Hand-over after the visit to a drinks and dry-goods packer.

**What they need.** A four-axis palletizing robot arm on its own stand, with a vacuum gripper. It takes rows of cartons off a conveyor and stacks them on the pallets around it. Lifting by hand is wearing their people out.

**Work**
- 180 kg on the tool flange, gripper included, at 3.15 m reach.
- Carton rows up to 750 x 400 mm and at least 200 mm high. Some rows have gaps.
- Stacks up to 2 m high, 150 mm pallet included, set down 1.5 to 2.5 m from the robot's centre, with 200 mm to spare above the stack.
- The arm swings 180° to either side. The tool turns 270° either way, to undo the swing and still lay a crosswise pattern.
- Top speeds: 130°/s for the arm's axes, 300°/s for the tool.
- Cartons stay level within 1° everywhere.
- If the control fails at full speed and load, no axis may run on unchecked. A power cut must not drop the arm.

**Site**
- Fixed parts within 1.6 x 2.25 m of floor. Complete machine under 3.5 t.
- Three-phase 400 V, 3.2 kW mean draw; plant air at 6 bar. The control cabinet stands apart.
- The hall is dusty and gets hosed. Drives, pivots, plugs and connections need IP67; vacuum equipment only sees splashes.
- Tool flange to ISO 9409-1-160-11-M12, as they own other grippers.

**Business.** We expect to sell 600 a year. It is a premium machine: uptime counts for more than the purchase price, though buyers do compare.

**Our side.** We are heavy-machine builders. None of our mills can hold a piece longer than about a metre on end, and skilled fitting hours are short.

The designer's answer:

**Where the gripper has to go**

1. *A 1 m pedestal.* The gripper's underside hangs 402 mm below the flange, and the flange 247 mm below the wrist pivot. To clear a 2 m stack by 200 mm, the wrist must rise to 2,849 mm. At 2.5 m out it stands 1,940 mm ahead of the shoulder axis. With the robot on the floor that axis is 815 mm high, so the links would have to span √(1,940² + 2,034²) = 2,811 mm. Mine span 2,630. On the pedestal the distance is 2,198 mm.

2. *Links of 1,280 and 1,350 mm.* The shoulder is 300 mm ahead of the swivel axis and the tool 260 mm ahead of the wrist. The crank that drives the upper arm must stay 20° to 160° from the lower arm. At that limit the reach is 300 + 1,280 sin 79.7° + 1,350 cos 9.7° + 260 = 3,150 mm.

**Motors low, cartons level**

3. *Crank and rod for the upper arm.* A drive in the elbow would put a 71 kg reducer and a 29 kg motor there, and add 100 × 9.81 × 1.28 = 1.26 kN m to the shoulder. Instead, both drives sit in the turning frame's cheeks. The left one turns the lower arm; the right one turns a 500 mm crank and a parallel rod.

4. *Two levelling linkages instead of a driven wrist.* The payload alone turns the wrist with 180 × 9.81 × 0.26 = 459 N m. A drive of the tool axis's size is rated at 486, so holding alone would use nearly all of it. Rods of 48 x 5 tube, joined by a triangle at the elbow, carry this moment to the frame without control. Their levers, 440 and 385 mm long, stay at least 18° from dead centre.

**Carrying and swinging 180 kg**

5. *One motor type for the three main axes.* It gives 35 N m. Through 185:1 at 80% that is 5,180 N m (4,900 on the swivel, where the reducer sets the limit), and 2.5 times as much at the peak.

| Axis | Needs | Has |
|---|---|---|
| Swivel | about 3,700 kg m² at full reach (estimate) | 12,250 N m peak: 3.3 rad/s² |
| Lower arm | 4,380 N m held (estimate) | 5,180 rated; brake 50 × 185 = 9,250 |
| Upper arm | 3,260 N m held (estimate) | 5,180 rated; same brake |
| Tool | 180 × (0.85² + 0.46²)/12 = 14 kg m², about 20 with the rotor | 486 N m rated: 24 rad/s² |

 The reducers contain their own main bearings. Twelve M16 screws at 115 mm radius hold each shoulder carrier. At about 130 kN each and 0.15 friction they pass 27 kN m, twice the peak.

6. *A spring balancer.* About 465 kg hangs on the elbow, which is 5.8 kN m with the arm at its lowest, 5° above level, and more than the rated torque. Two nested springs pull with about 12.6 kN on a 292 mm lever and take off 3.7 kN m. A counterweight on a 500 mm lever would need 750 kg and break the 3.5 t limit.

7. *Ductile iron for frame and links.* At 600 a year, sand casting pays for its patterns, and cores give closed boxes with bearing seats in one piece. Aluminium is less than half as stiff. Among these castings I use it only for the tilt housing, which all three main axes have to carry. In a hard swing the load pushes sideways with 180 × 3.3 × 3.15 = 1.9 kN, about 0.65 m below the wrist, and twists the upper arm with 1.2 kN m. Its 9 mm walls therefore get beads round the side windows.

**A full turn that still has an end**

8. *A tilting stop dog.* A fixed stop as wide as my dog and block would cost (100 + 70)/338 rad = 29° of swing. The dog is thrown over in its pocket instead and gives the angle back. In a crash the soft 70 x 50 bar bends with 20.5 kN m; 27° of bending absorbs 9.7 kJ. The loaded arm brings about 9.5, and the bar stays in the way to 36°. It is then replaced.

9. *Polyurethane buffers on the other arm axes.* Five blocks take 3.5 kJ each; the lower arm brings about 3.3, which leaves only 6% on an estimate. Two round buffers meet the upper arm's tail.

**Gripping rows with gaps**

10. *A foam pad of 850 x 460 mm with fifty cells.* A row of 750 x 400 mm covers forty of them whole, and their 0.133 m² at 0.25 bar lifts 3.3 kN. The gripper weighs about 55 kg, which leaves 125 kg of cartons, or 1.2 kN. At 130°/s and full reach they pull outward with 125 × 2.27² × 3.15 = 2.0 kN, while friction of about 0.5 holds 0.5 × (3.3 − 1.2) = 1.05 kN. The control therefore limits every move's speed and acceleration to suit load, reach and gaps, which costs cycle time. Single cups would have to be set for each carton size. A 4 mm nozzle in each cell throttles the leak where no carton lies.

**Water, cables and hoses**

11. *Seals.* Pivots have lip seals or sealed bearings. The connector box's lid sits on a milled seat. The connector plate's seat would need the base held on end, so it stays as cast and gets a 10 mm gasket in a 6.7 mm rebate. With 1 mm of unevenness the squeeze is still 28 to 38%.

12. *Lines.* A 36 mm trunk winds in the base's well and rises through a 112 mm bore in the swivel axis. The wrist's cables run inside both arms, with 860 mm free between the clamps at the elbow. The vacuum hose stays outside, on masts, where it can be changed.

**How the pieces are made**

- Castings: mostly 1.5° draft or more, stock only where they are machined. The main pivots' seats are honed in line.
- Rod eyes, 3,000 a year: drop-forged, welded to their rods, then bored, on the levelling rods in pairs, so that welding cannot alter a rod's length.
- Shafts, studs and pins: 42CrMo4, turned, with ground seats.
- Pedestal: sawn square tube and laser-cut plate, welded. Its top is not milled, so the base is shimmed.
- Brackets, lids and gripper plates: laser-cut, so they need no tools of their own.
- Bought: motors, reducers, bearings, seals, buffers, blower, filters, rotary union, valve.

**Order of assembly and service**

1. On a stand open from below, lower the frame onto the swivel reducer. Add stop block, cable sleeve, and the base with its dog.
2. Push the crank into the lower arm and hoist both between the cheeks. Slide the shoulder reducers in from outside; fit covers and motors.
3. Fit upper arm, parallel rod, wrist, triangle and levelling rods.
4. Fit the balancer. Two jack screws in its vent holes hold the springs, also when it comes off later.
5. Fit boards, vacuum unit and wiring; close the box, fill with oil, calibrate.
6. Bolt the robot to its pedestal, then add gripper and hoses.

Oil plugs and drain couplings are reached from outside.

**Check against the brief**

- 180 kg: the holding torque suffices by estimate; to be tested at full reach.
- Reach 3.15 m: met, 3,150 mm.
- Stacking zone: met. Its corners need −18° to 75° of the lower arm (range −42° to 85°) and 4° to 100° of the upper arm (−20° to 120°). The corners of the pedestal's feet reach about 1.13 m out in front and 1.2 m behind, so on those diagonals a row at 1.5 m must lie crosswise to the arm.
- Swing and tool turn: met, ±180° and ±300°.
- 130°/s and 300°/s: the motors turn at 4,008 of 4,200 rpm and 4,050 of 4,500. The main axes hold rated torque only to 49°/s and reach top speed on overload within a move. To be tested. Heavy rows far out swing slower, those with gaps slower still.
- Level within 1°: I estimate 0.41° of flexing at the worst corner of the range, plus 0.1° from hole positions. To be tested.
- Power cut: the brakes hold 9,250 N m against an estimated 4,380 at most; to be tested. The blower stops too, and nothing in the model stores vacuum, so held cartons can fall. That stays open: a reservoir and check valve must be sized.
- Overrun: buffers and dog catch the three main axes by estimate, if the motors are off. One that still pushes at rated torque adds 5.18 × 0.11 rad = 0.6 kJ, and the lower arm's block has 0.2 to spare. At peak torque it can add up to 2.5 times as much, which would be too much for the dog as well. So the monitor described below must cut these drives in time too; to be crash-tested. The tool axis has no hard end. Its lines pass through a rotary union, so turning on tears none of them, but nothing would stop it either. So a monitor in the cabinet, apart from the control, listens on the measurement board's line. When the tool passes 305° either way or the line falls silent, it trips the safety contactors, which cut all drives and close all brakes. The tool's brake is good for 12 × 81 = 972 N m. Once closed, it stops load and rotor, together about 20 kg m², from 300°/s within 20 × 5.24²/(2 × 972) = 0.28 rad, or 16°. The price is one more device; to be tested.
- Carton rows: pad size met; grip on rows with gaps to be tested.
- Floor space: met, about 1.42 x 2.01 m with air unit and cable loop.
- Mass: estimated at 2,850 kg, perhaps 3.0 t by adding up the links. Weigh the first.
- 3.2 kW mean: not shown. The blower's 2.2 kW leaves at most 1.0 for its losses, the drives and the brakes. Work out the mean over a cycle, then test it; if it is too high, the blower must shrink or pause between rows. IP67: to be tested; motors and sockets must be ordered to it. 400 V and 6 bar: met. Flange: met. The hole pattern is the standard's, and the 100 mm centring bore is turned to its H7 and the 200 mm outside to its h8; the general tolerance would let the outside stray by 0.5 mm.
- Cost: not costed.
- Uptime: open until the lives of reducers, bearings, springs and trunk are worked out for the buyer's cycle.
- Fitting hours: not counted yet; time the first robot.

Weak spots: peak torque is up to 2.5 times the main reducers' rating, which their supplier must confirm. The upper arm's window edges may see about 200 MPa at that peak. Hard swings reverse it, and cast ductile iron can crack from fatigue at that level, so a safe fatigue life is missed there. A fatigue calculation has to show how far the beads must grow, which adds weight at the elbow. The model that follows doesn't have these larger beads, and cannot be released without them. Left to itself, the lower arm's buffer rib would set with a small void, and it takes a buffer's blow in a crash. A chill in the mould therefore cools it first, and the first castings get cut open to see whether the rib is sound.

design.py (build123d, millimetres) builds the pieces and their assembly, and ends with product, the parts list, where each made piece names the folder of its shop programs. Its other words: bodies: what moves as one, the first standing still; joins: how the copies of a body hold; joints: a tree, each at 0 in the pose drawn; stops: copies that meet at the end of a range; loops: pins that close a linkage; couples: gears, screws, belts and cables; followers: pushed along until they touch; springs: their two ends; order: each copy with the way it comes from, and how far; show: about six seconds of the product at work; stands: false if it is held, hung or bolted down; mounted: what a wall, door or bench holds; pushed: stays until it is moved on; yearly: how many are made in a year; spec: the ratings, loads, sizes and flows of such a product; drives: what moves each axis; tools: tool points with their payload; harnesses: wires and cables with their ends, holds and runs, cut to length; tolerances: datums, sizes and fits that matter, by piece. Part 1 of 5:

FILE: design.py
"""Four-axis palletizing robot, 180 kg at 3.15 m, on its pedestal, with vacuum unit and foam gripper.

The links are drawn in side view: X along the link, Y up, Z along the pivots toward the robot's right.
"""

import functools
import math
from typing import NamedTuple

from build123d import *


# ---- Axes and links
PEDESTAL_H = 1000
SHOULDER_AT = (300, 815)
LOWER_ARM, UPPER_ARM, CRANK_ARM = 1280, 1350, 500
TOOL_OUT, TOOL_DOWN = 260, 247
REAR_LEVER, REAR_LEVER_ANGLE = 440, 155  # lower levelling loop
FRONT_LEVER, FRONT_LEVER_ANGLE = 385, 42  # upper levelling loop
BALANCER_RISE = 295  # the balancer's lower pivot, above axis 2
AXIS_1, AXIS_2, AXIS_3, AXIS_4 = -16, 35, 64, 16
RANGES = {"axis 1": (-180, 180), "axis 2": (-42, 85), "axis 3": (-20, 120), "axis 4": (-300, 300)}
MAIN_RATIO, WRIST_RATIO, EFFICIENCY = 185, 81, 0.8
MAIN_TORQUE, WRIST_TORQUE = 35, 7.5  # of the motors, N m
MAIN_AMPS, WRIST_AMPS, OVERLOAD = 24, 5.5, 2.5  # at those torques; the peak is so many times as much
SWIVEL_RATING, SHOULDER_RATING, WRIST_RATING = 4900, 5390, 600  # of the reducers, N m

# ---- Shop standards
DRAFT, FORGING_DRAFT = 1.5, 5
BLEND = 12  # where two cast forms meet
LEAD_IN = 1
EDGE_BREAK, CAST_BREAK, SAW_BREAK = 0.5, 1, 0.3  # chamfers on the cut edges that a hand meets: of plates, of castings, and filed on sawn ends
SLIP = 0.03  # comes off a spigot's diameter
PRESS = 0.06  # goes onto the diameter of a pin or cap that is pressed in
BEARING_FIT, ALUMINIUM_FIT = 0.04, 0.07  # come off the seat of an outer ring: the middle of P6 in iron and steel, of S6 in aluminium
JOURNAL_FIT, FLOAT_FIT = 0.03, 0.08  # go onto the crank bearing's journal (m7) and onto its floating seat
K5, M6 = 0.008, 0.015  # go onto a bearing's journal and onto a dowel: the middles of these bands
RUN = 0.04  # radial gap in a bought unit
DRILL_POINT = 118
PITCH = {3: 0.5, 4: 0.7, 5: 0.8, 6: 1, 8: 1.25, 10: 1.5, 12: 1.75, 16: 2, 20: 2.5, 24: 3}
CLEAR = {3: 3.4, 4: 4.5, 5: 5.5, 6: 6.6, 8: 9, 10: 11, 12: 13.5, 16: 17.5, 20: 22, 24: 28}
CAP_HEAD = {3: (5.5, 2.5), 4: (7, 3), 5: (8.5, 4), 6: (10, 5), 8: (13, 6), 10: (16, 8), 12: (18, 10), 16: (24, 14), 20: (30, 17)}
LOCK_NUTS = {40: (1.5, 58, 9), 50: (1.5, 70, 11), 60: (2, 80, 11), 80: (2, 105, 15)}  # DIN 981: pitch, outside, width

LEFT = Rot(0, 180, 0)  # what stands on the right side, turned to the left
SIDES = (Location(), LEFT)
UPRIGHT = Rot(-90, 0, 0)  # from side view to Z up
DOWN = Rot(180, 0, 0)
ON_FACE = (Align.CENTER, Align.CENTER, Align.MIN)


def polar(radius, angle):
    return (radius * math.cos(math.radians(angle)), radius * math.sin(math.radians(angle)))


def ring_of(radius, count, first=0):
    return [polar(radius, first + 360 * k / count) for k in range(count)]


def grid_of(xs, ys):
    return [(x, y) for x in xs for y in ys]


def both(value):
    return (-value, value)


def level(z):
    return Pos(0, 0, z)


class Holes(NamedTuple):
    """Like holes, sunk from the face whose outward normal is the Z of `at`."""

    at: Location
    d: float
    depth: float
    kind: str = "drill"  # drill, tap, ream, pocket (milled), bore (H7, with a lead-in)
    spots: list = [(0, 0)]
    through: bool = False
    fine: float = 0
    countersunk: bool = False

    @property
    def pitch(self):
        return self.fine or PITCH[self.d]

    @property
    def drill(self):
        return round({"tap": lambda: self.d - self.pitch + 0.01, "ream": lambda: self.d - 0.3}.get(self.kind, lambda: self.d)(), 1)

    @property
    def drilled(self):
        """How deep the drill's full diameter goes."""
        return self.depth + (1 if self.through else 3 * self.pitch if self.kind == "tap" else 0.5 if self.kind == "ream" else 0)

    @property
    def point(self):
        return self.drill / 2 / math.tan(math.radians(DRILL_POINT / 2))

    def places(self, lift=0):
        return [self.at * Pos(x, y, lift) for x, y in self.spots]


class Reducer(NamedTuple):
    """A two-stage cycloidal reducer, by its radii; z runs from the carrier's face toward the motor."""

    body: float
    flange: float
    pilot: float
    levels: tuple  # the case's start, the flange's two faces, the pilot's end
    carrier: float
    height: float
    bore: float
    crank_circle: float
    spur: float
    case_screw: int
    case_spots: list
    carrier_screw: int
    carrier_spots: list


class Motor(NamedTuple):
    """A servomotor; z runs from its flange's face to its hood."""

    side: float
    pilot: float
    circle: float
    screw: int
    flange: float
    shaft: float
    shaft_length: float
    bearing: tuple  # bore, outside, width
    stator: tuple  # bore, outside, from, to
    levels: tuple  # rear shield, hood's seat, hood's end

    @property
    def spots(self):
        return ring_of(self.circle / 2, 4, 45)

    @property
    def o_ring(self):
        return round(self.pilot) + 4

    def socket(self, k):
        """The mouth of the power (0) or resolver (1) socket, which looks along -Y."""
        return ((-17, 19)[k], -self.side / 2 - CABLE_BOX_H - 8, (self.levels[1] + self.levels[2]) / 2 - 2)


def in_threes(radius, angles):
    return [polar(radius, post + angle) for post in (0, 120, 240) for angle in angles]


# ---- Drives
SWIVEL_GEAR = Reducer(235, 292, 250, (8, 122, 150, 158), 190, 150, 78, 135, 50, 12, ring_of(278, 24, 7.5), 16, in_threes(160, range(-30, 31, 12)))
SHOULDER_GEAR = Reducer(170, 200, 165, (12, 102, 130, 138), 135, 125, 30, 85, 60, 12, ring_of(185, 24, 7.5), 16, in_threes(115, (-19.5, -6.5, 6.5, 19.5)))
WRIST_GEAR = Reducer(72, 92, 70, (4, 16, 34, 62), 55, 62, 15, 37, 23, 8, ring_of(82, 12, 15), 12, in_threes(38, both(20)))
MAIN_MOTOR = Motor(174, 114.3, 200, 12, 20, 35, 38, (40, 80, 18), (96, 150, 38, 150), (165, 232, 285))
WRIST_MOTOR = Motor(115, 95, 130, 8, 12, 19, 28, (20, 47, 14), (64, 100, 26, 88), (97, 141, 175))
MOTOR_PILOT_H, CABLE_BOX_H = 4, 12
CARRIER_SPIGOT = (180, 8)  # of the swivel reducer
SWIVEL_MOTOR_RADIUS, SWIVEL_MOTOR_ANGLE = 230, 120
CENTRE_GEAR = (200, 180, 202)  # pitch radius, from, to

# ---- Pedestal
TOP_SIZE, TOP_MIDDLE, TOP_T = (1180, 1880), -65, 25
TOP_CLAMPS = ring_of(180, 4, 45)  # clamping holes, under the base
TUBE, TUBE_WALL, TUBE_R = 200, 8, 16
BEAM, BEAM_WALL, BEAM_R = 150, 8, 16
FOOT_SIZE, FOOT_T, ANCHOR_PITCH = 320, 20, 260
LEG_AT = (475, 825)  # from the top's middle
CROSS_BEAM_Y = 440
LEG_LENGTH = PEDESTAL_H - TOP_T - FOOT_T

# ---- Base
BASE_HALF, BASE_H, NECK_R, NECK_H = 385, 85, 232, 200
BASE_WALL = 12
BASE_FRONT = [(175, -285, 100), (300, -175, 100), (-200, 0, 622), (300, 175, 100), (175, 285, 100)]
BOX_FOOT, BOX_NOSE, BOX_FRONT, BOX_H, GUSSET_END = -645, -730, -400, 205, -305
PANEL_X, PANEL_Z, PANEL_SIZE, PANEL_T = -620, 100, (690, 160), 4
LID_X, LID_SEAT, LID_SIZE, LID_T = -550, 208, (260, 690), 3
LID_WINDOW, PANEL_WINDOW = (-44, 104, -315, 315, 15), (-315, 315, -52, 52, 15)
GASKET_W, REBATE_W = 10, 10.5  # sponge gaskets lie in rebates inside the screws, and the covers seat on metal
LID_GASKET_T, LID_REBATE = 5, 3.4  # seat and rebate are milled
PANEL_GASKET_T, PANEL_REBATE = 10, 6.7  # no machine here holds the base on end, so this seat stays as cast: 1 of unevenness leaves 28 to 38% squeeze
COVER_SCREWS = range(-336, 337, 112)
WELL_R, WELL_H, BOX_FLOOR = 192, 160, 18
BOLT_SEAT, BOLT_DISH = 50, 80
BOLT_SPOTS = [polar(400, way * angle) for angle in (37.5, 50, 130, 142.5) for way in (1, -1)]
BOLT_PAIRS, BOLT_BOSS_R = [(BOLT_SPOTS[k], BOLT_SPOTS[k + 2]) for k in (0, 1, 4, 5)], 39  # two bolts share one oblong boss, so that one riser feeds both
GUIDE_ANGLE, GUIDE_SEAT = 78, 15
GUIDE_SPOTS = [polar(340, angle) for angle in both(GUIDE_ANGLE)]
TUNNEL_SIZE, TUNNEL_R, TUNNEL_Z, TRUNK_Z = (140, 84), 25, 70, 62
BOTTOM_COVER_R, BOTTOM_SEAT = 210, 12
SLEEVE_D, SLEEVE_BORE, SLEEVE_FLANGE, SLEEVE_SPOTS = 130, 112, 10, ring_of(83, 4, 45)
SLEEVE_SEAT = CARRIER_SPIGOT[1] + SLEEVE_FLANGE + 1  # the reducer's spigot stays clear of the sleeve's flange
CONE, FRONT_PAD_RISE, FRONT_RIB, NECK_RING = ((370, BASE_H + 2), (NECK_R + 2, 168)), 9, (14, 15), (NECK_R + 22, 167)  # the rib's width and rise, the ring's radius and top
DRAIN_RADIUS, DRAIN_ANGLE, DRAIN_Z, DRAIN_D = 170, 60, 180, 8
RIDGE_TOP, ZERO_PIN = 135, (-311, 0)  # a rod through table and ridge sets axis 1 to zero

# ---- Swivel stop. The block throws a dog over in a pocket of the base, so that axis 1 has a full turn and one degree more each way.
# In a crash the soft dog bends over the pocket's lip with 20.5 kN m, and is then replaced. It takes the 9.5 kJ of the loaded arm at
# full reach and speed in 27 degrees, without the brake, and stays in the block's way to 36 degrees. Dog and pocket
STOP_ANGLE, DOG_RADIUS, BLOCK_RADIUS = 95, 326, 338
STOP_BOSS, STOP_BOSS_H, STOP_POCKET, STOP_LIP_R = (220, 136), 140, (104, 52), 20
STOP_PIVOT, STOP_PIN, STOP_DOWEL = 55, (30, 100), (20, 50)
DOG_SECTION, DOG_LENGTH, DOG_TAIL, DOG_SWING = (70, 50), 295, 40, 23  # lengths from its pivot
STOP_BLOCK, BLOCK_SEAT = (100, 60, 85), 64

# ---- Turning frame
TABLE_R, TABLE_UNDER, TABLE_TOP, WING = 325, 365, 435, 385
TABLE_SEAT = NECK_H + SWIVEL_GEAR.levels[2]
GEAR_ROOF, MOTOR_PAD = 408, 445
CHEEK_IN, CHEEK_OUT, CHEEK_R, CHEEK_WALL = 260, 378, 238, 12
OUTPUT_FACE = 250  # both shoulder reducers, from the middle plane
CABLE_PORT, PORT_D = (250, 535), 56
COVER_R, COVER_RIM, COVER_SHOULDER, COVER_H, PLUG_SEAT = 208, 18, 31, 45, 38
MAIN_PLUG, WRIST_PLUG = (20, 1.5, 14, 25, 4), (10, 1, 8, 14, 3)  # DIN 908: thread, pitch, length, collar, its height
DRAIN_PLUG, EAR_PLUG = (16, 1.5, 10), (10, 1, 8)  # DIN 906: thread, pitch, length
NIPPLE, VENT = (10, 1, 5.5), (12, 1.5, 8)  # likewise

# ---- Stops of axes 2 and 3. Buffers of solid polyurethane, on heels of the two hubs, meet lugs on the cheeks. At full speed and load, without the brakes:
#   axis 2 brings 3.3 kJ with its fall, and stands at 92.3 or -48.8 degrees; the balancer is free to 94, its springs and the lower rod beyond that
#   axis 3 brings 1.9 kJ, and stands at 125.7 or -26.2 degrees; the upper rod is free to 129
#   the drive loop, with 2.8 kJ, stands 6 degrees past either limit, and is free to 7
BUFFER, BUFFER_PLATE, BUFFER_SPOTS = (110, 70, 80), 8, grid_of(both(30), [0])
LINK_BUFFER = (80, 80, 12, 18)  # diameter, height, stud, its length
BUFFER_RADIUS, BUFFER_Z, OVERRUN = 240, 212, 1  # a buffer touches so many degrees past the range
FRONT_LUG, REAR_LUG = -45, -135  # the lugs' faces, seen from axis 2
TABLE_BUFFER = (82, 495, 130)  # the crank's arm comes down on it
PLINTH_CORE, PLINTH_ROOF = (72, 32), 35  # its plinth is cored out from the gear room, to walls of 22

# ---- Arms. Rows: x, y from, y to, z from, z to, corner radius
LOWER_ROWS = [(-20, -150, 135, -158, 158, 30), (100, -194, 108, -156, 156, 34), (220, -205, 42, -153, 153, 38), (360, -197, 4, -150, 150, 40), (560, -177, -4, -148, 148, 40),
              (760, -157, -5, -148, 148, 38), (950, -139, -3, -152, 152, 36), (1120, -121, 14, -167, 167, 32), (1280, -88, 72, -176, 176, 28)]
UPPER_ROWS = [(-500, -52, 54, -76, 76, 20), (-390, -24, 118, -80, 80, 22), (-270, 2, 190, -90, 90, 24), (-130, 16, 260, -100, 100, 26), (20, 30, 288, -104, 104, 28), (180, 68, 285, -103, 103, 28),
              (370, 98, 262, -97, 97, 28), (600, 92, 232, -89, 89, 26), (860, 60, 198, -82, 82, 25), (1090, 20, 152, -78, 78, 24), (1240, -18, 108, -76, 76, 22), (1350, -50, 55, -75, 75, 20)]
CRANK_ROWS = [(-500, -56, 54, -76, 76, 20), (-410, -100, 30, -78, 92, 22), (-310, -142, 12, -56, 160, 24), (-225, -160, 2, 50, 226, 24), (-150, -158, 10, 150, 243, 22), (-50, -150, 60, 192, 243, 18)]
HORN_ROWS = [(-135, -328, -160, 90, 137, 14), (-45, -337, -66, 88, 144, 16), (50, -338, -104, 96, 156, 16), (150, -336, -180, 118, 170, 16), (258, -328, -244, 140, 179, 14)]  # x is up
LOWER_WALL, UPPER_WALL, CRANK_WALL = 10, 9, 15
CRANK_LAND = 10  # goes onto the crank's two walls that meet buffers
SEAM_W, SEAM_H = 5, 1.5
ROOT_R, ROOT_GAP, ROOT_FACE = 172, 105, 180
ELBOW_R, ELBOW_HUB, ELBOW_GAP, ELBOW_CUP, ELBOW_FACE = 95, 110, 117, 133, 190
WRIST_R, WRIST_HUB, WRIST_GAP, WRIST_CUP, WRIST_FACE = 60, 80, 86, 97, 145
FORK_R, FORK_GAP, FORK_SEAT, FORK_FACE, FORK_BORE = 62, 33, 70, 80, 60
FORK_ROOT, BULKHEAD_T, BULKHEAD_WINDOW = 1040, 35, (120, 76)  # the lower arm's hollow ends before its solid ears
CABLE_SLOT = 40  # half the cable's way through the elbow hub
CABLE_WAY = [(-190, -150), (300, -150), (300, 150), (95, 150), (5, 36, 60), (-190, -52)]  # above and behind it the hub is solid, and ties the two shafts together
CRANK_DISC = 188
CRANK_ROOM, CRANK_THROAT = ROOT_R + 12, 40  # radii of the room for the lower arm's ear, and of its corner, where the crank's arm leaves the disc
LOWER_ROD_Z, UPPER_ROD_Z, BALANCER_Z = 450, 220, 335
LINK_HUB_R, LINK_FACE, LINK_SHOULDER = 74, 380, 12
LINK_SEATS = (266, 312)  # the triangle runs on two bearings, the balancer on the outer one alone
ROD_TUBE, ROD_WALL, ROD_START = 48, 5, 72
EYE_R, EYE_W, WASHER_T, COLLAR = 48, 40.5, 5, 9.5
BARREL_R, WRIST_PAD, UNION_PAD, HORN_T = 102, -114, 108, 50
DISC_D, DISC_T, DISC_PILOT, DISC_CIRCLE = 200, 30, 100, 160  # ISO 9409-1-160-11-M12

# ---- Bearings and seals: bore, outside, width
ELBOW_BEARING, WRIST_BEARING = (80, 125, 29), (50, 80, 20)  # 32016 X, 32010 X
LINK_BEARING, CRANK_BEARING = (60, 95, 46), (120, 180, 28)  # SL04 5012 PP, 6024-2RS
ROD_BEARING, FORK_BEARING = (40, 62, 41), (50, 72, 41)  # NA 6908 UU, NA 6910 UU
ELBOW_SEAL, OUTER_SEAL, WRIST_SEAL, SLEEVE_SEAL = (90, 110, 8), (70, 125, 12), (55, 72, 8), (SLEEVE_D, 160, 12)
STUD_REACH = COLLAR + WASHER_T + ROD_BEARING[2] / 2  # from a boss to the middle of the eye on it

# ---- Balancer, along its axis from the upper pivot
CAN_D, CAN_WALL, CAN_FROM, CAN_TO, CAN_END = 230, 5, 100, 744, 762
CAN_BORE = CAN_D - 2 * CAN_WALL
CAN_SPIGOT, HEAD_SPIGOT = 10, (CAN_BORE - 0.1, 24)  # the cap is welded in, 250 from the piston's track; the head is screwed in, so that the honed bore stays true
PULL_ROD_D, PULL_ROD_BORE, PULL_ROD_START = 90, 66, 100
GUIDE_D, GUIDE_H, CLAMP_RING_D, CLAMP_RING_T = 104, 20, 150, 6
PISTON_DROP, PISTON_T, PISTON_HUB = 835, 16, 20  # spring seat from the lower pivot
PISTON_D, BAND_BORE, BAND_D, BAND_FROM, BAND_FIT, GUIDE_SLIT = 218, 204, 219.6, 3, 0.09, 1  # a bronze band is shrunk onto the piston
SPRING_SPIGOTS, SPRING_STEP = (86, 67), 8  # radii that centre the springs; the inner one stands on the outer one's spigot
SPRINGS = {"outer": (213, 19, 7.75, 0), "inner": (168, 15, 10, SPRING_STEP)}  # outside, wire, active coils, height of its seats
SPRING_FREE = 615

# ---- Vacuum unit, on the frame's left side
BRACKET_T, SHELF_T = 15, 10
BLOWER_AT, BLOWER_SIZE = (-410, 550, 410), (300, 270, 410)
FILTER_AT, FILTER_PITCH, FILTER_D, FILTER_H = (-45, 545, 810), 176, 150, 480
HOSE_D, HOSE_BORE, HOSE_STUB, STUB_BORE = 72, 60, 40, 52  # DN60
MAST_LENGTH, MAST_T, MAST_SPREAD, PAD_PITCH = 240, 10, 27, 40

# ---- Gripper, down from the tool flange
UNION_H, UNION_R, UNION_PORT = 130, 132, (215, 58)
TOOL_DOWEL, DOWEL_FLOAT = (12, 24), 1  # the pilot centres the union's hub; the flange's dowel only clocks it, and floats so far each way in a radial slot
ADAPTER_SIZE, ADAPTER_T = (300, 520), 15
POST, POST_H, POST_SPOTS = 45, 172, grid_of(both(115), both(225))
PAD_SIZE = (460, 850)
CHAMBER_LID_T, CHAMBER_H, CHAMBER_BAR, SUCTION_T, FOAM_T = 10, 40, 20, 10, 25
DUCT_D, VALVE_CORD, SHIM_T = 70, 5, 1
NOZZLE_D, CELL_D = 4, 65
SUCTION_SPOTS = grid_of(range(-160, 161, 80), range(-360, 361, 80))

# ---- Wiring
TRUNK_D, ARM_BUNDLE_D, BRANCH_D, MOTOR_BUNDLE_D, POWER_BUNDLE_D = 36, 21, 21, 19, 30
GROMMET_T, GROMMET_SQUEEZE = 20, 2.5
BOARD_T, STANDOFF = 1.6, 15
SMB_SIZE, BRAKE_BOARD_SIZE = (130, 90), (120, 70)

# ---- Places that follow from the sizes
REAR_PIN, FRONT_PIN = polar(REAR_LEVER, REAR_LEVER_ANGLE), polar(FRONT_LEVER, FRONT_LEVER_ANGLE)
ELBOW_AT = polar(LOWER_ARM, 90 - AXIS_2)
BALANCER_LENGTH = math.dist(ELBOW_AT, (0, BALANCER_RISE))
BALANCER_ANGLE = math.degrees(math.atan2(ELBOW_AT[1] - BALANCER_RISE, ELBOW_AT[0]))
PISTON_AT = BALANCER_LENGTH - PISTON_DROP
SPRING_FITTED = CAN_TO - CAN_SPIGOT - PISTON_AT
ALONG_X = Rot(0, 90, 0)  # lays a turned piece along X

GROUND = Rot(0, 0, 90)  # the base looks along +y
FOOT = GROUND * level(PEDESTAL_H)
TURRET = FOOT * Rot(0, 0, AXIS_1)
FRAME = TURRET * Rot(90, 0, 0)
SHOULDER = FRAME * Pos(SHOULDER_AT)
LOWER = SHOULDER * Rot(0, 0, 90 - AXIS_2)
CRANK = SHOULDER * Rot(0, 0, -AXIS_3)
ELBOW = SHOULDER * Pos(ELBOW_AT)
UPPER = ELBOW * Rot(0, 0, -AXIS_3)
WRIST = ELBOW * Pos(polar(UPPER_ARM, -AXIS_3))
FLANGE = WRIST * Pos(TOOL_OUT, -TOOL_DOWN) * UPRIGHT
TOOL = FLANGE * Rot(0, 0, AXIS_4)
PARALLEL = SHOULDER * Pos(polar(-CRANK_ARM, -AXIS_3)) * Rot(0, 0, 90 - AXIS_2)
LOWER_ROD = SHOULDER * Pos(*REAR_PIN, LOWER_ROD_Z) * Rot(0, 0, 90 - AXIS_2)
UPPER_ROD = ELBOW * Pos(*FRONT_PIN, UPPER_ROD_Z) * Rot(0, 0, -AXIS_3)
PULL = SHOULDER * Pos(0, BALANCER_RISE, -BALANCER_Z) * Rot(0, 0, BALANCER_ANGLE)
HEAD = PULL * Pos(BALANCER_LENGTH, 0) * LEFT
CAN = HEAD * ALONG_X


# ---- Shapes that many pieces share
def belt(circles):
    """The outline drawn taut, anticlockwise, round circles (x, y, radius); a negative radius is a hollow."""
    runs = []
    for a, b in zip(circles, circles[1:] + circles[:1]):
        step = Vector(b[:2]) - Vector(a[:2])
        out = step.normalized().rotate(Axis.Z, -math.degrees(math.acos((a[2] - b[2]) / step.length)))
        runs.append((Vector(a[:2]) + out * a[2], Vector(b[:2]) + out * b[2]))
    with BuildSketch() as sketch:
        with BuildLine():
            for (start, end), (onward, _) in zip(runs, runs[1:] + runs[:1]):
                Line(start, end)
                if (onward - end).length > 1e-6:
                    TangentArc(end, onward, tangent=end - start)
        make_face()
    return sketch.sketch


def cornered(corners):
    """A polygon of corners (x, y) or, rounded, (x, y, radius)."""
    area = sum(a[0] * b[1] - a[1] * b[0] for a, b in zip(corners, corners[1:] + corners[:1]))
    with BuildSketch() as sketch:
        Polygon(*[c[:2] for c in corners[:: 1 if area > 0 else -1]], align=None)
        for x, y, radius in (c for c in corners if len(c) == 3):
            fillet(sketch.vertices().sort_by_distance((x, y, 0))[0], radius)
    return sketch.sketch


def oblong(x0, x1, y0, y1, radius):
    return belt([(x0 + radius, y0 + radius, radius), (x1 - radius, y0 + radius, radius), (x1 - radius, y1 - radius, radius), (x0 + radius, y1 - radius, radius)])


def grown(window, by):
    x0, x1, y0, y1, radius = window
    return (x0 - by, x1 + by, y0 - by, y1 + by, radius + by)


def panel(size, radius):
    return oblong(*both(size[0] / 2), *both(size[1] / 2), radius)


def slab(outline, z0, z1, edge=0, draft=0, near_edge=0):
    """The outline drawn out from z0 to z1, narrowing by the draft, with rounded edges at z1 and z0."""
    with BuildPart() as part:
        extrude(level(z0) * outline, abs(z1 - z0), dir=(0, 0, z1 - z0)) if not draft else extrude(level(z0) * (outline.face() if z1 > z0 else -outline.face()), abs(z1 - z0), taper=draft)
        for z, radius in ((z1, edge), (z0, near_edge)):
            if radius:
                fillet(part.edges().filter_by_position(Axis.Z, z - 0.2, z + 0.2), radius)
    return part.part


def spun(profile):
    """A profile of corners (radius, z), turned about Z."""
    with BuildPart() as part:
        revolve(Plane.XZ * cornered(profile), Axis.Z)
    return part.part


def ring(bore, outside, z0, z1):
    return spun([(bore / 2, z0), (outside / 2, z0), (outside / 2, z1), (bore / 2, z1)])


def boss(radius, z0, z1, edge=5, stock=0, draft=DRAFT):
    """A cast boss with draft and, unless its edge is 0, a rounded edge; stock is what the mill takes off its face."""
    top = radius - abs(z1 - z0) * math.tan(math.radians(draft))
    over = z1 + math.copysign(stock, z1 - z0)
    return spun([(0, z0), (radius, z0), (top, z1, edge) if edge else (top, z1), *([(top - edge - 1, z1), (top - edge - 2, over)] if stock else []), (0, over)])


def barrel(radius, half, *more):
    """A boss to each side of the parting."""
    return boss(radius, 0, half, *more) + boss(radius, 0, -half, *more)


def block(xs, ys, zs):
    return Solid.make_box(xs[1] - xs[0], ys[1] - ys[0], zs[1] - zs[0], Plane((xs[0], ys[0], zs[0])))


def beam(rows, wall=0):
    """A smooth box beam through rows, with draft from its middle; with a wall, the room in it."""
    sections = []
    for x, y0, y1, z0, z1, radius in rows:
        y0, y1, z0, z1, radius = y0 + wall, y1 - wall, z0 + wall, z1 - wall, radius - wall
        middle, lean = (z0 + z1) / 2, (z1 - z0) / 2 * math.tan(math.radians(2 * DRAFT))
        corners = [(y0, middle), (y0 + lean, z0, radius), (y1 - lean, z0, radius), (y1, middle), (y1 - lean, z1, radius), (y0 + lean, z1, radius)]
        sections.append(Plane.YZ.offset(x) * cornered(corners).face())
    with BuildPart() as part:
        loft(sections)
    return part.part


def seam(body):
    """The bead that the mould's parting leaves along the underside of a beam."""
    line = body.edges().filter_by_position(Axis.Z, -1, 1).sort_by(Axis.Y)[0]
    with BuildPart() as bead:
        loft([Plane.YZ.offset(spot.X) * (Pos(spot.Y, 0) * cornered([(-SEAM_H, 0), (SEAM_H, -SEAM_W), (SEAM_H, SEAM_W)])).face() for spot in (line @ (k / 20) for k in range(3, 18))])
    return bead.part


def cut(*shapes):
    add([solid for shape in shapes for solid in (shape if isinstance(shape, list) else [shape])], mode=Mode.SUBTRACT)


def sink(*groups):
    """Cuts groups of holes into the piece that is being built."""
    tools = []
    for holes in groups:
        r, depth = holes.d / 2, holes.depth + holes.through
        mouth = [(0, 2), (r + LEAD_IN, 2), (r + LEAD_IN, 0), (r, -LEAD_IN)] if holes.kind == "bore" else [(0, 2), (r, 2)]
        if holes.countersunk:
            mouth = [(0, 2), (r + LEAD_IN + 2, 2), (r, -LEAD_IN)]
        if holes.through or holes.kind in ("bore", "pocket"):
            floor = [(r, -depth), (0, -depth)]
        else:
            wall = [(r, -depth), (holes.drill / 2, -depth), (holes.drill / 2, -holes.drilled)] if holes.kind == "tap" else [(r, -holes.drilled)]
            floor = [*wall, (0, -holes.drilled - holes.point)]
        tool = spun(mouth + floor)
        tools += [place * tool for place in holes.places()]
    if tools:
        cut(tools)


def plate(outline, thickness, *groups):
    with BuildPart() as part:
        extrude(outline, thickness, dir=(0, 0, 1))
        sink(*groups)
    return part.part


def rim_at(part, at):
    """The outline of the face that lies in the plane of `at`, nearest to its origin."""
    plane = Plane(at)
    faces = part.faces().filter_by(GeomType.PLANE).filter_by(plane).filter_by(lambda face: abs(plane.to_local_coords(face.center()).Z) < 0.1)
    return faces.sort_by_distance(at.position)[0].outer_wire()


def broken_plate(outline, thickness, *groups):
    """A plate whose outline and windows are chamfered on both sides."""
    with BuildPart() as part:
        extrude(outline, thickness, dir=(0, 0, 1))
        chamfer(part.edges().filter_by(Plane.XY), EDGE_BREAK)
        sink(*groups)
    return part.part


def clearance(screw, spots, thickness, top=None):
    return Holes(level(thickness if top is None else top), CLEAR[screw], thickness, spots=spots, through=True)


def clamp_spots(bundle):
    return grid_of([0], both(round(bundle / 2) + 10))


def board_spots(size):
    return grid_of(both(size[0] / 2 - 5), both(size[1] / 2 - 5))


def stud_seat(at, through=0):
    """Pilot bore and M24 thread for a rod stud or wrist shaft."""
    thread = Holes(at * level(-through) * DOWN, 24, through - 13, "tap", through=True, countersunk=True) if through else Holes(at * level(-13), 24, 35, "tap")
    return [Holes(at, ROD_BEARING[0], 13, "bore"), thread]


def fork_seats():
    """The spot faces and the bore of a fork that takes the parallel rod."""
    pin = Pos(-CRANK_ARM, 0)
    return [holes for side in SIDES for holes in (Holes(pin * side * level(FORK_FACE), 84, FORK_FACE - FORK_SEAT, "pocket", countersunk=True), Holes(pin * side * level(FORK_SEAT), FORK_BORE, FORK_SEAT - FORK_GAP, "bore", through=True))]


def ear_seats(at, face, cup, gap, bearing, seal, fit=BEARING_FIT):
    return [holes for side in SIDES for holes in (Holes(at * side * level(face), bearing[1] - fit, face - cup, "bore"), Holes(at * side * level(cup), seal[1], cup - gap, "bore", through=True))]


def link_seat(at, seat):
    """The bore of a hub on the end of an elbow shaft."""
    return [Holes(at * level(LINK_FACE), LINK_BEARING[1] - BEARING_FIT, LINK_FACE - seat, "bore"), Holes(at * level(seat - LINK_SHOULDER) * DOWN, 84, LINK_SHOULDER, "pocket", through=True)]


def radial(at, radius, angle, z):
    """A place on a round face about the Z of `at`, looking outward."""
    return at * Rot(0, 0, angle) * Pos(radius, 0, z) * ALONG_X


def zero_hole(*place):
    """One of two holes that stand side by side, and take a two-pin gauge, when their axis is at zero"""
    return Holes(radial(*place), 6, 8, "ream")


def heel_at(lug, turn):
    """The line on a hub of axis 2 that lies on a lug's face when its link has turned so far; buffer and heel lie toward its Y."""
    return Rot(0, 0, lug - turn) * (Location() if lug == FRONT_LUG else DOWN)


def heel(at, z):
    tip, seat = BUFFER_RADIUS + BUFFER[0] / 2 + 4, BUFFER[2]
    return slab(at * cornered([(150, 20), (152, seat, 28), (tip, seat, 4), (tip, seat + 50, 35), (125, 200, 80), (-20, 155)]), *(z + half for half in both(BUFFER[1] / 2 + 2)), 2, near_edge=2)


def heel_seat(at, z):
    return level(z) * at * Pos(BUFFER_RADIUS, BUFFER[2]) * Rot(90, 0, 0)


def buffer_taps(seat):
    return Holes(seat, 10, 20, "tap", BUFFER_SPOTS)


def gap(x0, x1, half, radius, ys=(-260, 320)):
    """The room between the ears of a fork."""
    return UPRIGHT * slab(oblong(x0, x1, -half, half, radius), *ys)


# ---- Base. Each casting has a blank, which carries the machining stock, and a list of holes
PANEL = Pos(PANEL_X, 0, PANEL_Z) * Location(Plane((0, 0, 0), (0, -1, 0), (-1, 0, 0)))
STOP = Rot(0, 0, STOP_ANGLE - 90) * Pos(0, DOG_RADIUS)
DOG_PIVOT = STOP * level(STOP_PIVOT) * Rot(90, 0, 0)
SMB_AT = Pos(-512, 190, BOX_FLOOR) * Rot(0, 0, 90)
BRAKE_BOARD_AT = Pos(-500, -215, BOX_FLOOR) * Rot(0, 0, -90)
BASE_SOLE = Pos(LID_X, 0) * DOWN
BASE_BOLTS = Holes(level(BOLT_SEAT), CLEAR[24], BOLT_SEAT, spots=BOLT_SPOTS, through=True)
CARRIER_BOLTS = Holes(level(NECK_H), CLEAR[16], NECK_H - WELL_H, spots=SWIVEL_GEAR.carrier_spots, through=True)
SLEEVE_BOLTS = Holes(level(WELL_H + 1) * DOWN, CLEAR[6], 21, spots=SLEEVE_SPOTS, through=True)
CARRIER_SEATS = Holes(level(WELL_H) * DOWN, 28, 1, "pocket", SWIVEL_GEAR.carrier_spots + SLEEVE_SPOTS)
DRAIN_TAP = Holes(radial(Location(), NECK_R + 5, DRAIN_ANGLE, DRAIN_Z), DRAIN_PLUG[0], 18, "tap", fine=DRAIN_PLUG[1])
DRAIN_WAY = [Holes(DRAIN_TAP.at, DRAIN_D, NECK_R + 8 - DRAIN_RADIUS), Holes(level(NECK_H), DRAIN_D, NECK_H - DRAIN_Z, spots=[polar(DRAIN_RADIUS, DRAIN_ANGLE)])]
LID_TAPS = Holes(Pos(LID_X, 0, LID_SEAT), 6, 12, "tap", grid_of((-62, 122), COVER_SCREWS) + grid_of([30], both(COVER_SCREWS[-1])))
PANEL_TAPS = Holes(PANEL, 6, 12, "tap", grid_of(COVER_SCREWS, both(71)) + grid_of(both(COVER_SCREWS[-1]), [0]))
BOTTOM_TAPS = Holes(level(BOTTOM_SEAT) * DOWN, 6, 12, "tap", ring_of(202, 6, 30))
STOP_PIN_SEAT = Holes(DOG_PIVOT * DOWN * level(BASE_HALF - DOG_RADIUS), STOP_PIN[0], BASE_HALF - DOG_RADIUS + STOP_PIN[1] / 2, "ream")
BASE_CLAMP_TAPS = Holes(Pos(-462, 0, BOX_FLOOR + 22), 6, 15, "tap", clamp_spots(TRUNK_D))
BOARD_TAPS = [Holes(SMB_AT, 3, 8, "tap", board_spots(SMB_SIZE)), Holes(BRAKE_BOARD_AT, 3, 8, "tap", board_spots(BRAKE_BOARD_SIZE))]
BATTERY_TAPS = Holes(Pos(-512, 288, BOX_FLOOR), 4, 10, "tap", grid_of(both(42), [0]))
EARTH_TAPS = Holes(Pos(-574, 70, BOX_FLOOR - 1), 6, 9, "tap", grid_of([0], both(48)))
SCREEN_TAPS = Holes(Pos(-552, -105, BOX_FLOOR + 25) * Rot(0, 0, 90), 6, 15, "tap", clamp_spots(POWER_BUNDLE_D))
BARE_SEATS = [Holes(EARTH_TAPS.at * level(1), 28, 1, "pocket", EARTH_TAPS.spots), Holes(SCREEN_TAPS.at * level(1), 28, 1, "pocket", SCREEN_TAPS.spots)]  # spot-faced and left unpainted
CONE_SLOPE = math.degrees(math.atan2(CONE[1][1] - CONE[0][1], CONE[0][0] - CONE[1][0]))
FRONT_PAD_TAPS = [Holes(Rot(0, 0, angle) * Pos(CONE[0][0], 0, CONE[0][1] + FRONT_PAD_RISE) * Rot(0, CONE_SLOPE, 0) * Pos(-85, 0), 8, 10, "tap", countersunk=True) for angle in both(12)]
LIFTING_EYES = [Holes(Pos(-362, way * (BASE_HALF - 4), 152) * Rot(-90 * way, 0, 0), 22, 22, through=True, countersunk=True) for way in (1, -1)]
BASE_VENTS = Holes(level(121), 8, 36, spots=[polar(325, angle) for angle in (-110, -20, 20)], through=True, countersunk=True)  # core vents and clamping holes
BASE_HOLES = [
    Holes(level(NECK_H), CARRIER_SPIGOT[0], SLEEVE_SEAT, "bore"),
    *(Holes(level(top), 54, top - BOLT_SEAT, "pocket", spots, countersunk=True) for top, spots in ((BOLT_DISH, BOLT_SPOTS[:4]), (BASE_H, BOLT_SPOTS[4:]))),
    Holes(DOWN, 2 * BOTTOM_COVER_R + 4, BOTTOM_SEAT, "pocket"),
    Holes(DOWN, 20.3, 22, "bore", GUIDE_SPOTS),
    Holes(level(BOX_H), 8, 20, spots=grid_of([-700], both(250)), through=True, countersunk=True),  # clamping holes
    Holes(level(RIDGE_TOP), 8, 12, "ream", [ZERO_PIN], countersunk=True),
    BASE_VENTS, BASE_BOLTS, CARRIER_BOLTS, CARRIER_SEATS, SLEEVE_BOLTS, DRAIN_TAP, *DRAIN_WAY, LID_TAPS, PANEL_TAPS, BOTTOM_TAPS, STOP_PIN_SEAT,
    BASE_CLAMP_TAPS, *BOARD_TAPS, BATTERY_TAPS, *BARE_SEATS, EARTH_TAPS, SCREEN_TAPS, *FRONT_PAD_TAPS, *LIFTING_EYES]


def base_plan(rear, inset=0):
    return belt([(x, y, r - inset) for x, y, r in [(rear + 30, 30 - BASE_HALF, 30), *BASE_FRONT, (rear + 30, BASE_HALF - 30, 30)]])


def base_hollow():
    """The pockets under the foot, between the well's wall, the ribs and the bolt bosses"""
    with BuildPart() as hollow:
        add(slab(base_plan(BOX_FRONT - 8, BASE_WALL), -10, BASE_H - BASE_WALL, 8, DRAFT))
        add(spun([(0, 40), (352, 40), (351, 82), (NECK_R, 152), (0, 152)]))
        cut(boss(WELL_R + 20, 170, -20), ring(0, 2 * BOTTOM_COVER_R + 22, -20, 36), block((-450, 0), both(84), (-20, 170)))
        cut(*(slab(belt([(*spot, BOLT_BOSS_R) for spot in pair]), -20, 170) for pair in BOLT_PAIRS))
        cut(*(Rot(0, 0, angle) * block((0, 450), both(half), (-20, 170)) for angle, half in ((0, 8), (44, 8), (-44, 8), (136, 8), (-136, 8), (GUIDE_ANGLE, 24), (-GUIDE_ANGLE, 24))))
        cut(STOP * slab(panel(STOP_BOSS, 20), -20, 170))
    return hollow.part


def dog_pocket():
    """Open below, so that it drains; the dog leans on one of its slanted ends."""
    slope, top = math.tan(math.radians(DOG_SWING)), STOP_BOSS_H - STOP_PIVOT
    half, waist = STOP_POCKET[0] / 2, DOG_SECTION[0] / 2 / math.cos(math.radians(DOG_SWING))
    end = [(half, -STOP_PIVOT - 10), (half, (half - waist) / slope), (waist + top * slope, top, STOP_LIP_R), (STOP_BOSS[0] / 2, top + 5)]
    return DOG_PIVOT * slab(cornered(end + [(-x, *rest) for x, *rest in end[::-1]]), *both(STOP_POCKET[1] / 2))


def base_blank(stock=0):
    side = BASE_HALF - BASE_WALL - 8
    with BuildPart() as base:
        add(slab(base_plan(BOX_NOSE - 40), 0, BOX_H, 10, DRAFT))
        flank = cornered([(BOX_FOOT, 0), (GUSSET_END, 0), (GUSSET_END, BASE_H - 10), (GUSSET_END - 33, BOX_H - 20, 36), (BOX_FRONT + 8, BOX_H - 20, 12), (BOX_FRONT - 5, BOX_H + 2, 20), (BOX_NOSE, BOX_H + 2, 6)])
        extrude(Plane.XZ * flank, 400, both=True, mode=Mode.INTERSECT)  # the connector box with its hood and lifting lugs
        cut(slab(oblong(BOX_FRONT, 0, -side, side, 20), BOX_H + 5, 60, draft=DRAFT))
        add(slab(base_plan(BOX_FRONT - 60), 0, BASE_H, 14, DRAFT))
        add(spun([(0, 60), (372, 60), (*CONE[0], 10), (*CONE[1], 25), (NECK_R, NECK_H, 4), (0, NECK_H)]))
        fillet(base.edges(Select.NEW), BLEND)
        add(slab(oblong(BOX_FRONT - 30, -200, -92, 92, 26), 60, RIDGE_TOP, 22, DRAFT))  # ridge over the cable tunnel
        fillet(base.edges(Select.NEW), BLEND)
        add(Pos(LID_X, 0) * slab(panel([s + 6 for s in LID_SIZE], 14), BOX_H - 8, LID_SEAT + stock, draft=DRAFT))
        add(STOP * slab(panel([s + 8 for s in STOP_BOSS], 24), 0, STOP_BOSS_H, 6, DRAFT) & slab(base_plan(BOX_FRONT), 0, STOP_BOSS_H, 6, DRAFT))
        add(level(FRONT_PAD_RISE) * spun([(NECK_R, 70), (CONE[0][0], 70), *CONE]) & slab(oblong(256, 345, -95, 95, 22), 80, 180, draft=4 * DRAFT))  # front pad
        add(level(FRONT_RIB[1]) * Rot(90, 0, 0) * slab(cornered([(NECK_RING[0] - 8, 60), (CONE[0][0] + 4, 60), (*CONE[0], 8), (NECK_RING[0] + 12, NECK_RING[1] - 17, 20), (NECK_RING[0] - 8, NECK_RING[1] - 17)]), *both(FRONT_RIB[0] / 2), 4, near_edge=4))
        add(boss(NECK_RING[0], 140, NECK_RING[1]))
        add([place * boss(11, -16, 0, 2) for place in BASE_VENTS.places()])
        if stock:
            add(boss(NECK_R - 5, NECK_H - 5, NECK_H + stock, 1))
            add(slab(base_plan(BOX_FOOT, 1), 0, -stock, draft=DRAFT))
        cut([slab(belt([(*spot, 50) for spot in pair]), BASE_H + 25, BOLT_DISH, 8, 20) for pair in BOLT_PAIRS[:2]])  # dishes round the front bolts
        cut(base_hollow(), dog_pocket(), boss(WELL_R, -10, WELL_H, 10))
        cut(spun([(0, 0), (80, 0), (80, WELL_H), (SLEEVE_BORE / 2 + 4, WELL_H, 8), (SLEEVE_BORE / 2 + 4, NECK_H + 10), (0, NECK_H + 10)]))
        cut(slab(oblong(PANEL_X + 20, BOX_FRONT - 20, -side, side, 15), BOX_FLOOR, BOX_H - 22))
        cut(Pos(LID_X, 0) * slab(oblong(*LID_WINDOW), BOX_H - 30, LID_SEAT + 10))
        cut(PANEL * slab(panel((2 * side, 172), 12), -2, 150))
        add(PANEL * slab(panel(PANEL_SIZE, 10), -4, 0))
        cut(PANEL * slab(oblong(*PANEL_WINDOW), -25, 10), PANEL * slab(oblong(*grown(PANEL_WINDOW, REBATE_W)), -PANEL_REBATE, 1))
        cut(PANEL * Pos(0, TUNNEL_Z - PANEL_Z) * slab(panel(TUNNEL_SIZE, TUNNEL_R), -460, -190))
        add([BASE_CLAMP_TAPS.at * slab(panel((36, 84), 8), -24, 0), *(place * boss(13, -27, 1, 1) for place in SCREEN_TAPS.places())])
    return base.part


def make_base():
    with BuildPart() as base:
        add(base_blank())
        for seat in (BASE_SOLE, LID_TAPS.at):
            chamfer(rim_at(base.part, seat).edges(), CAST_BREAK)
        cut(LID_TAPS.at * slab(oblong(*grown(LID_WINDOW, REBATE_W)), -LID_REBATE, 1))
        sink(*BASE_HOLES)
    return base.part


# ---- Turning frame
AXIS_2_AT = Pos(SHOULDER_AT)
SWIVEL_MOTOR_AT = Pos(*polar(SWIVEL_MOTOR_RADIUS, SWIVEL_MOTOR_ANGLE), MOTOR_PAD) * Rot(0, 0, -90)
CASE_SEAT = OUTPUT_FACE + SHOULDER_GEAR.levels[1]
COVER_SEAT = OUTPUT_FACE + SHOULDER_GEAR.levels[2]
LUG_SEAT = AXIS_2_AT * Pos(*REAR_PIN, LOWER_ROD_Z - STUD_REACH)
BALANCER_SEAT = AXIS_2_AT * LEFT * Pos(0, BALANCER_RISE, BALANCER_Z - STUD_REACH)
TABLE_TAPS = Holes(UPRIGHT * level(TABLE_SEAT) * DOWN, 12, 26, "tap", SWIVEL_GEAR.case_spots)
CHEEK_TAPS = [Holes(AXIS_2_AT * side * level(CASE_SEAT), 12, 28, "tap", SHOULDER_GEAR.case_spots) for side in SIDES]
WING_TAPS = [Holes(Pos(60, 400) * side * level(WING), 20, 36, "tap", grid_of(both(95), [0]), countersunk=True) for side in SIDES]
BLOCK_TAPS = Holes(UPRIGHT * Rot(0, 0, STOP_ANGLE + 90) * Pos(0, BLOCK_RADIUS, TABLE_UNDER - 3) * DOWN, 20, 40, "tap", grid_of(both(27), [0]))
BLOCK_DOWEL_SEAT = Holes(BLOCK_TAPS.at, STOP_DOWEL[0], STOP_DOWEL[1] / 2, "ream")
TABLE_BUFFER_TAPS = buffer_taps(Pos(TABLE_BUFFER) * UPRIGHT)
TRUNK_CLAMP_TAPS = Holes(UPRIGHT * Pos(125, 0, 478), 6, 15, "tap", clamp_spots(TRUNK_D))
BRANCH_CLAMP_TAPS = [Holes(UPRIGHT * Pos(*spot, TABLE_TOP + 8) * Rot(0, 0, turn), 6, 15, "tap", clamp_spots(BRANCH_D)) for spot, turn in (((70, -215), 0), ((-255, -20), -70))]
TABLE_PLUG_TAPS = Holes(UPRIGHT * level(MOTOR_PAD), MAIN_PLUG[0], MOTOR_PAD - GEAR_ROOF, "tap", [polar(150, 180), polar(150, 235)], True, MAIN_PLUG[1])  # oil is filled and its level seen here
BALANCER_BOSS = 43
RECESS_ANGLE, RECESS_FLOOR, RECESS_Z = 20, CHEEK_R - 22, 315
LUG_AT, LUG_R = (SHOULDER_AT[0] + REAR_PIN[0], SHOULDER_AT[1] + REAR_PIN[1]), 56
CHEEK_FRONT, CHEEK_THROAT = [(64, 412, 40), (330, 442, 70), (466, 575, 66), (*SHOULDER_AT, CHEEK_R)], (-277, 620, -300)
ROOM_FRONT = [(58, 440, 18), (358, 440, 18), (490, 575, 18), (494, 640, 14), (*SHOULDER_AT, CHEEK_WALL - CHEEK_R)]
CHEEK_ROOMS = [[*ROOM_FRONT, (150, 1024, 14), (-10, 1020, 18), (-40, 905, 14), (*CHEEK_THROAT[:2], CHEEK_THROAT[2] - CHEEK_WALL - 3)], [*ROOM_FRONT, (82, 670, 18)]]
FRONT_LUG_CORE, REAR_LUG_CORE = [(447, 582, 24), (464, 510, 22)], [(152, 585, 22), (162, 535, 20)]  # the rooms reach into the stop lugs
LUG_CORES = {1: [FRONT_LUG_CORE], -1: [FRONT_LUG_CORE, REAR_LUG_CORE]}
TOOLING_PADS = [Pos(x, y + rise + 2, z) * UPRIGHT for (x, y), rise, z in ((SHOULDER_AT, CHEEK_R, 300), (LUG_AT, LUG_R, 300), (SHOULDER_AT, BALANCER_RISE + 46, -276))]  # it stands on these when upside down
FRAME_HOLES = [
    Holes(TABLE_TAPS.at, 2 * SWIVEL_GEAR.pilot, 10, "bore"),
    Holes(UPRIGHT * level(MOTOR_PAD), SLEEVE_SEAL[1], SLEEVE_SEAL[2] + 4, "bore"),
    Holes(UPRIGHT * SWIVEL_MOTOR_AT, MAIN_MOTOR.pilot, MOTOR_PILOT_H + 1, "bore"),
    Holes(UPRIGHT * SWIVEL_MOTOR_AT, 12, 20, "tap", MAIN_MOTOR.spots),
    *(Holes(AXIS_2_AT * side * level(CHEEK_OUT), 2 * SHOULDER_GEAR.flange + 4, CHEEK_OUT - CASE_SEAT, "pocket") for side in SIDES),
    *(Holes(taps.at, 2 * SHOULDER_GEAR.body, 44, "bore", through=True) for taps in CHEEK_TAPS),
    *(Holes(side * level(CHEEK_OUT), 9, CHEEK_OUT - CHEEK_IN, spots=[(way * 85, 610), (way * 390, 530)], through=True, countersunk=True) for side, way in zip(SIDES, (1, -1))),  # clamping holes
    Holes(UPRIGHT * level(TABLE_TOP), 8, 72, spots=[polar(311, 165), polar(311, 228), *grid_of([278], both(225)), (-10, 350)], through=True, countersunk=True),  # clamping holes
    Holes(UPRIGHT * level(TABLE_UNDER) * DOWN, 10, 80, spots=grid_of([105], both(325)), through=True),  # the cheeks' drains
    Holes(UPRIGHT * level(TABLE_TOP), 8, TABLE_TOP - TABLE_UNDER, "ream", [ZERO_PIN], True, countersunk=True), *(zero_hole(AXIS_2_AT, RECESS_FLOOR, RECESS_ANGLE, z) for z in both(RECESS_Z)),
    *stud_seat(LUG_SEAT), *stud_seat(BALANCER_SEAT, BALANCER_BOSS),
    TABLE_TAPS, TABLE_PLUG_TAPS, *CHEEK_TAPS, *WING_TAPS, BLOCK_TAPS, BLOCK_DOWEL_SEAT, TABLE_BUFFER_TAPS, TRUNK_CLAMP_TAPS, *BRANCH_CLAMP_TAPS]

def stop_lug(angle, way):
    """A lug inside the right (1) or left (-1) cheek, whose face runs straight out from axis 2."""
    face = [tuple(Vector(SHOULDER_AT) + polar(BUFFER_RADIUS + reach, angle))[:2] + (4,) for reach in both(BUFFER[0] / 2 + 3)]
    foot = [(516, 505), (455, 462), (395, 570, 40), (395, 650, 15)] if angle == FRONT_LUG else [(89, 540, 20), (184, 475, 20), (184, TABLE_TOP - 5), (208, TABLE_TOP - 5), (208, 650, 15)]
    return slab(cornered(face + foot), way * (CHEEK_IN + 8), way * (BUFFER_Z - BUFFER[1] / 2 - 2), 3)


def plinth_core(spare=0):
    return TABLE_BUFFER_TAPS.at * slab(panel([s + 2 * spare for s in PLINTH_CORE], 12), GEAR_ROOF - TABLE_BUFFER[1] - 1, spare - PLINTH_ROOF, 8, DRAFT)


def frame_blank(stock=0):
    plan = [(-45, 40 - WING, 38), (170, 40 - WING, 38), (230, 0, 80), (170, WING - 40, 38), (-45, WING - 40, 38), (-185, 268, 38), (0, 0, TABLE_R)]
    trough = [(230, TABLE_UNDER + 2), (350, TABLE_UNDER + 6, 120), (526, 490, 20), (526, 524, 8), (502, 524, 8), (502, 500, 10), (343, TABLE_UNDER + 28, 100), (230, TABLE_UNDER + 24)]
    with BuildPart() as frame:
        add(UPRIGHT * slab(belt(plan), TABLE_UNDER, TABLE_TOP, 8, near_edge=8))
        add(UPRIGHT * spun([(0, TABLE_SEAT - stock), (296, TABLE_SEAT - stock), (296, TABLE_SEAT), (304, TABLE_UNDER + 2), (0, TABLE_UNDER + 2)]))
        add(slab(belt([*CHEEK_FRONT, (*LUG_AT, LUG_R), CHEEK_THROAT]), CHEEK_IN, CHEEK_OUT, 26, DRAFT, 6))
        fillet(frame.edges(Select.NEW), BLEND)
        add(slab(belt(CHEEK_FRONT), -CHEEK_IN, -CHEEK_OUT, 26, DRAFT, 6))
        fillet(frame.edges(Select.NEW), BLEND)
        add(slab(cornered(trough), *both(CHEEK_IN + 12), 10, near_edge=10))
        fillet(frame.edges(Select.NEW), BLEND / 4)
        add(LUG_SEAT * boss(44, -65, 0, 5, stock))
        fillet(frame.edges(Select.NEW), BLEND)
        add([*(pad * boss(13, -8, 0, 0) for pad in TOOLING_PADS), AXIS_2_AT * Pos(polar(CHEEK_R, -65)) * boss(13, CHEEK_OUT - 4, WING, 2)])
        add(AXIS_2_AT * LEFT * spun([(COVER_R + 3, CHEEK_OUT - 10), (COVER_R + 15, CHEEK_OUT - 10), (COVER_R + 14, WING, 2), (COVER_R + 4, WING, 2)]))  # rim
        add(BALANCER_SEAT * slab(belt([(0, 0, 46), (-85, -100, 20), (85, -100, 20)]), CHEEK_IN - BALANCER_Z + STUD_REACH, -3, 6, DRAFT))
        add([BALANCER_SEAT * boss(36, -10, 0, 0, stock), BALANCER_SEAT * boss(30, -30, -BALANCER_BOSS, 0)])
        for taps in WING_TAPS:
            add(taps.at * slab(panel((240, 48), 20), -30, stock, draft=DRAFT))
        add(UPRIGHT * SWIVEL_MOTOR_AT * slab(panel([MAIN_MOTOR.side + 8] * 2, 16), -20, stock))
        add([UPRIGHT * boss(96, TABLE_TOP - 5, MOTOR_PAD, 3, stock), *(place * boss(18, -15, 0, 0, stock) for place in TABLE_PLUG_TAPS.places())])
        add(BLOCK_TAPS.at * slab(panel(STOP_BLOCK, 6), -15, stock))
        add([stop_lug(FRONT_LUG, 1), stop_lug(FRONT_LUG, -1), stop_lug(REAR_LUG, -1)])
        add(TABLE_BUFFER_TAPS.at * slab(panel([s + 6 for s in BUFFER], 12), TABLE_TOP - TABLE_BUFFER[1] - 5, 0))
        add(TRUNK_CLAMP_TAPS.at * slab(panel((36, 84), 8), -50, 0))
        add([taps.at * slab(panel((34, 66), 8), -15, 0) for taps in BRANCH_CLAMP_TAPS])
        cut(UPRIGHT * boss(SWIVEL_GEAR.pilot - 6, TABLE_SEAT - 10, GEAR_ROOF, 10), UPRIGHT * ring(0, SLEEVE_D + 12, TABLE_SEAT, MOTOR_PAD + 10))
        cut(UPRIGHT * SWIVEL_MOTOR_AT * ring(0, 72, -72, 10), Pos(LUG_AT) * boss(36, CHEEK_IN - 5, CHEEK_IN + 66, 10), plinth_core())
        for side, outline in zip(SIDES, CHEEK_ROOMS):
            way = 1 if side is SIDES[0] else -1
            cut(slab(belt(outline), way * (CHEEK_IN + CHEEK_WALL), way * (CHEEK_OUT - CHEEK_WALL), 10, near_edge=10))
            cut([slab(belt(core), way * (CHEEK_IN + CHEEK_WALL + 2), way * BUFFER_Z, 10, DRAFT) for core in LUG_CORES[way]])
            seat, rim = SHOULDER_GEAR.body, SHOULDER_GEAR.flange
            cut(AXIS_2_AT * side * spun([(0, 240), (rim + 4, 240), (rim + 2, CASE_SEAT - 44, 8), (seat - 4, CASE_SEAT - 44), (seat - 4, CASE_SEAT + 4), (rim - 2, CASE_SEAT + 4), (rim - 2, 400), (0, 400)]))
            add(Pos(CABLE_PORT) * side * boss(PORT_D / 2 + 8, CHEEK_OUT - 5, CHEEK_OUT - GROMMET_T - 2, 0))
            cut(Pos(CABLE_PORT) * side * ring(0, PORT_D, 240, 400))
            cut(radial(AXIS_2_AT, RECESS_FLOOR, RECESS_ANGLE, way * RECESS_Z) * slab(panel((56, 70), 20), 0, 32))  # calibration recess
    return frame.part


def make_frame():
    with BuildPart() as frame:
        add(frame_blank())
        pads = [UPRIGHT * SWIVEL_MOTOR_AT, *TABLE_PLUG_TAPS.places(), *TOOLING_PADS[:2], WING_TAPS[0].at]
        chamfer([edge for pad in pads for edge in rim_at(frame.part, pad).edges()], CAST_BREAK)
        sink(*FRAME_HOLES)
    return frame.part


# ---- Gear cover
PLUG_TAPS = Holes(level(PLUG_SEAT), MAIN_PLUG[0], PLUG_SEAT - COVER_RIM, "tap", ring_of(146, 2, 90), True, MAIN_PLUG[1])
JACKING_TAPS = Holes(level(COVER_RIM + 2), 8, COVER_RIM + 2, "tap", ring_of(190, 4), True, countersunk=True)
GEAR_COVER_HOLES = [
    Holes(DOWN, 2 * SHOULDER_GEAR.pilot, 10, "bore"),
    Holes(level(COVER_H), MAIN_MOTOR.pilot, 30, "bore", through=True),
    Holes(level(COVER_SHOULDER), 24, COVER_SHOULDER - COVER_RIM, "pocket", SHOULDER_GEAR.case_spots, countersunk=True),
    Holes(DOWN, CLEAR[12], COVER_RIM + 2, spots=SHOULDER_GEAR.case_spots, through=True),
    Holes(level(COVER_H), 12, 18, "tap", MAIN_MOTOR.spots),  # blind, as oil stands behind them
    PLUG_TAPS, JACKING_TAPS]


def gear_cover_blank(stock=0):
    with BuildPart() as cover:
        under = [(COVER_R - 1, -stock)] if stock else []
        add(spun([(52, 16), (116, 16, 3), (122, 20, 3), (157, 20, 4), (160, -stock), *under, (COVER_R, 0), (COVER_R - 1, COVER_RIM + 2, 5), (184, COVER_RIM + 2, 2), (178, COVER_SHOULDER, 6), (128, 36, 4), (122, COVER_H), *([(121, COVER_H + stock)] if stock else []), (53, COVER_H + stock)]))
        add([place * boss(19, -12, 0, 2, stock) for place in PLUG_TAPS.places()])
    return cover.part


def make_gear_cover():
    with BuildPart() as cover:
        add(gear_cover_blank())
        sink(*GEAR_COVER_HOLES)
    return cover.part


# ---- Lower arm
PAD_SPOTS = grid_of([0], both(PAD_PITCH / 2))
LOWER_PADS = [Pos(430, -95, 155), Pos(860, -76, 155)]  # outside; a cable clamp sits on each, inside
PAD_T = 30
LOWER_WINDOWS = [(610, 100), (905, 64)]
LOWER_HEELS = [heel_at(FRONT_LUG, 90 - RANGES["axis 2"][1] - OVERRUN), heel_at(REAR_LUG, 90 - RANGES["axis 2"][0] + OVERRUN)]
FOLD_SEAT = Pos(305, 11, 91) * Rot(0, 0, 10) * UPRIGHT * Rot(0, 0, 90)  # the crank meets this buffer, which stands on a rib
LOWER_BUFFER_TAPS = [buffer_taps(seat) for seat in (*(heel_seat(at, -BUFFER_Z) for at in LOWER_HEELS), FOLD_SEAT)]
TAIL_BUFFER_TAPS = Holes(Pos(988, 16) * Rot(0, 0, -6.5) * UPRIGHT, LINK_BUFFER[2], LINK_BUFFER[3] + 3, "tap", grid_of([0], both(68)))  # the upper arm's tail meets these
# Grease goes in behind each elbow bearing, and out before it at the plug; the outer seal's lip points outward, and lifts if the plug is left in
ELBOW_NIPPLE_TAPS = [Holes(radial(Pos(LOWER_ARM, 0), ELBOW_R - 3, 0, z), NIPPLE[0], 9, "tap", fine=NIPPLE[1]) for z in both(ELBOW_CUP - 3)]
ELBOW_PLUG_TAPS = [Holes(radial(Pos(LOWER_ARM, 0), ELBOW_R - 4, 110, z), EAR_PLUG[0], 11, "tap", fine=EAR_PLUG[1]) for z in both(166)]
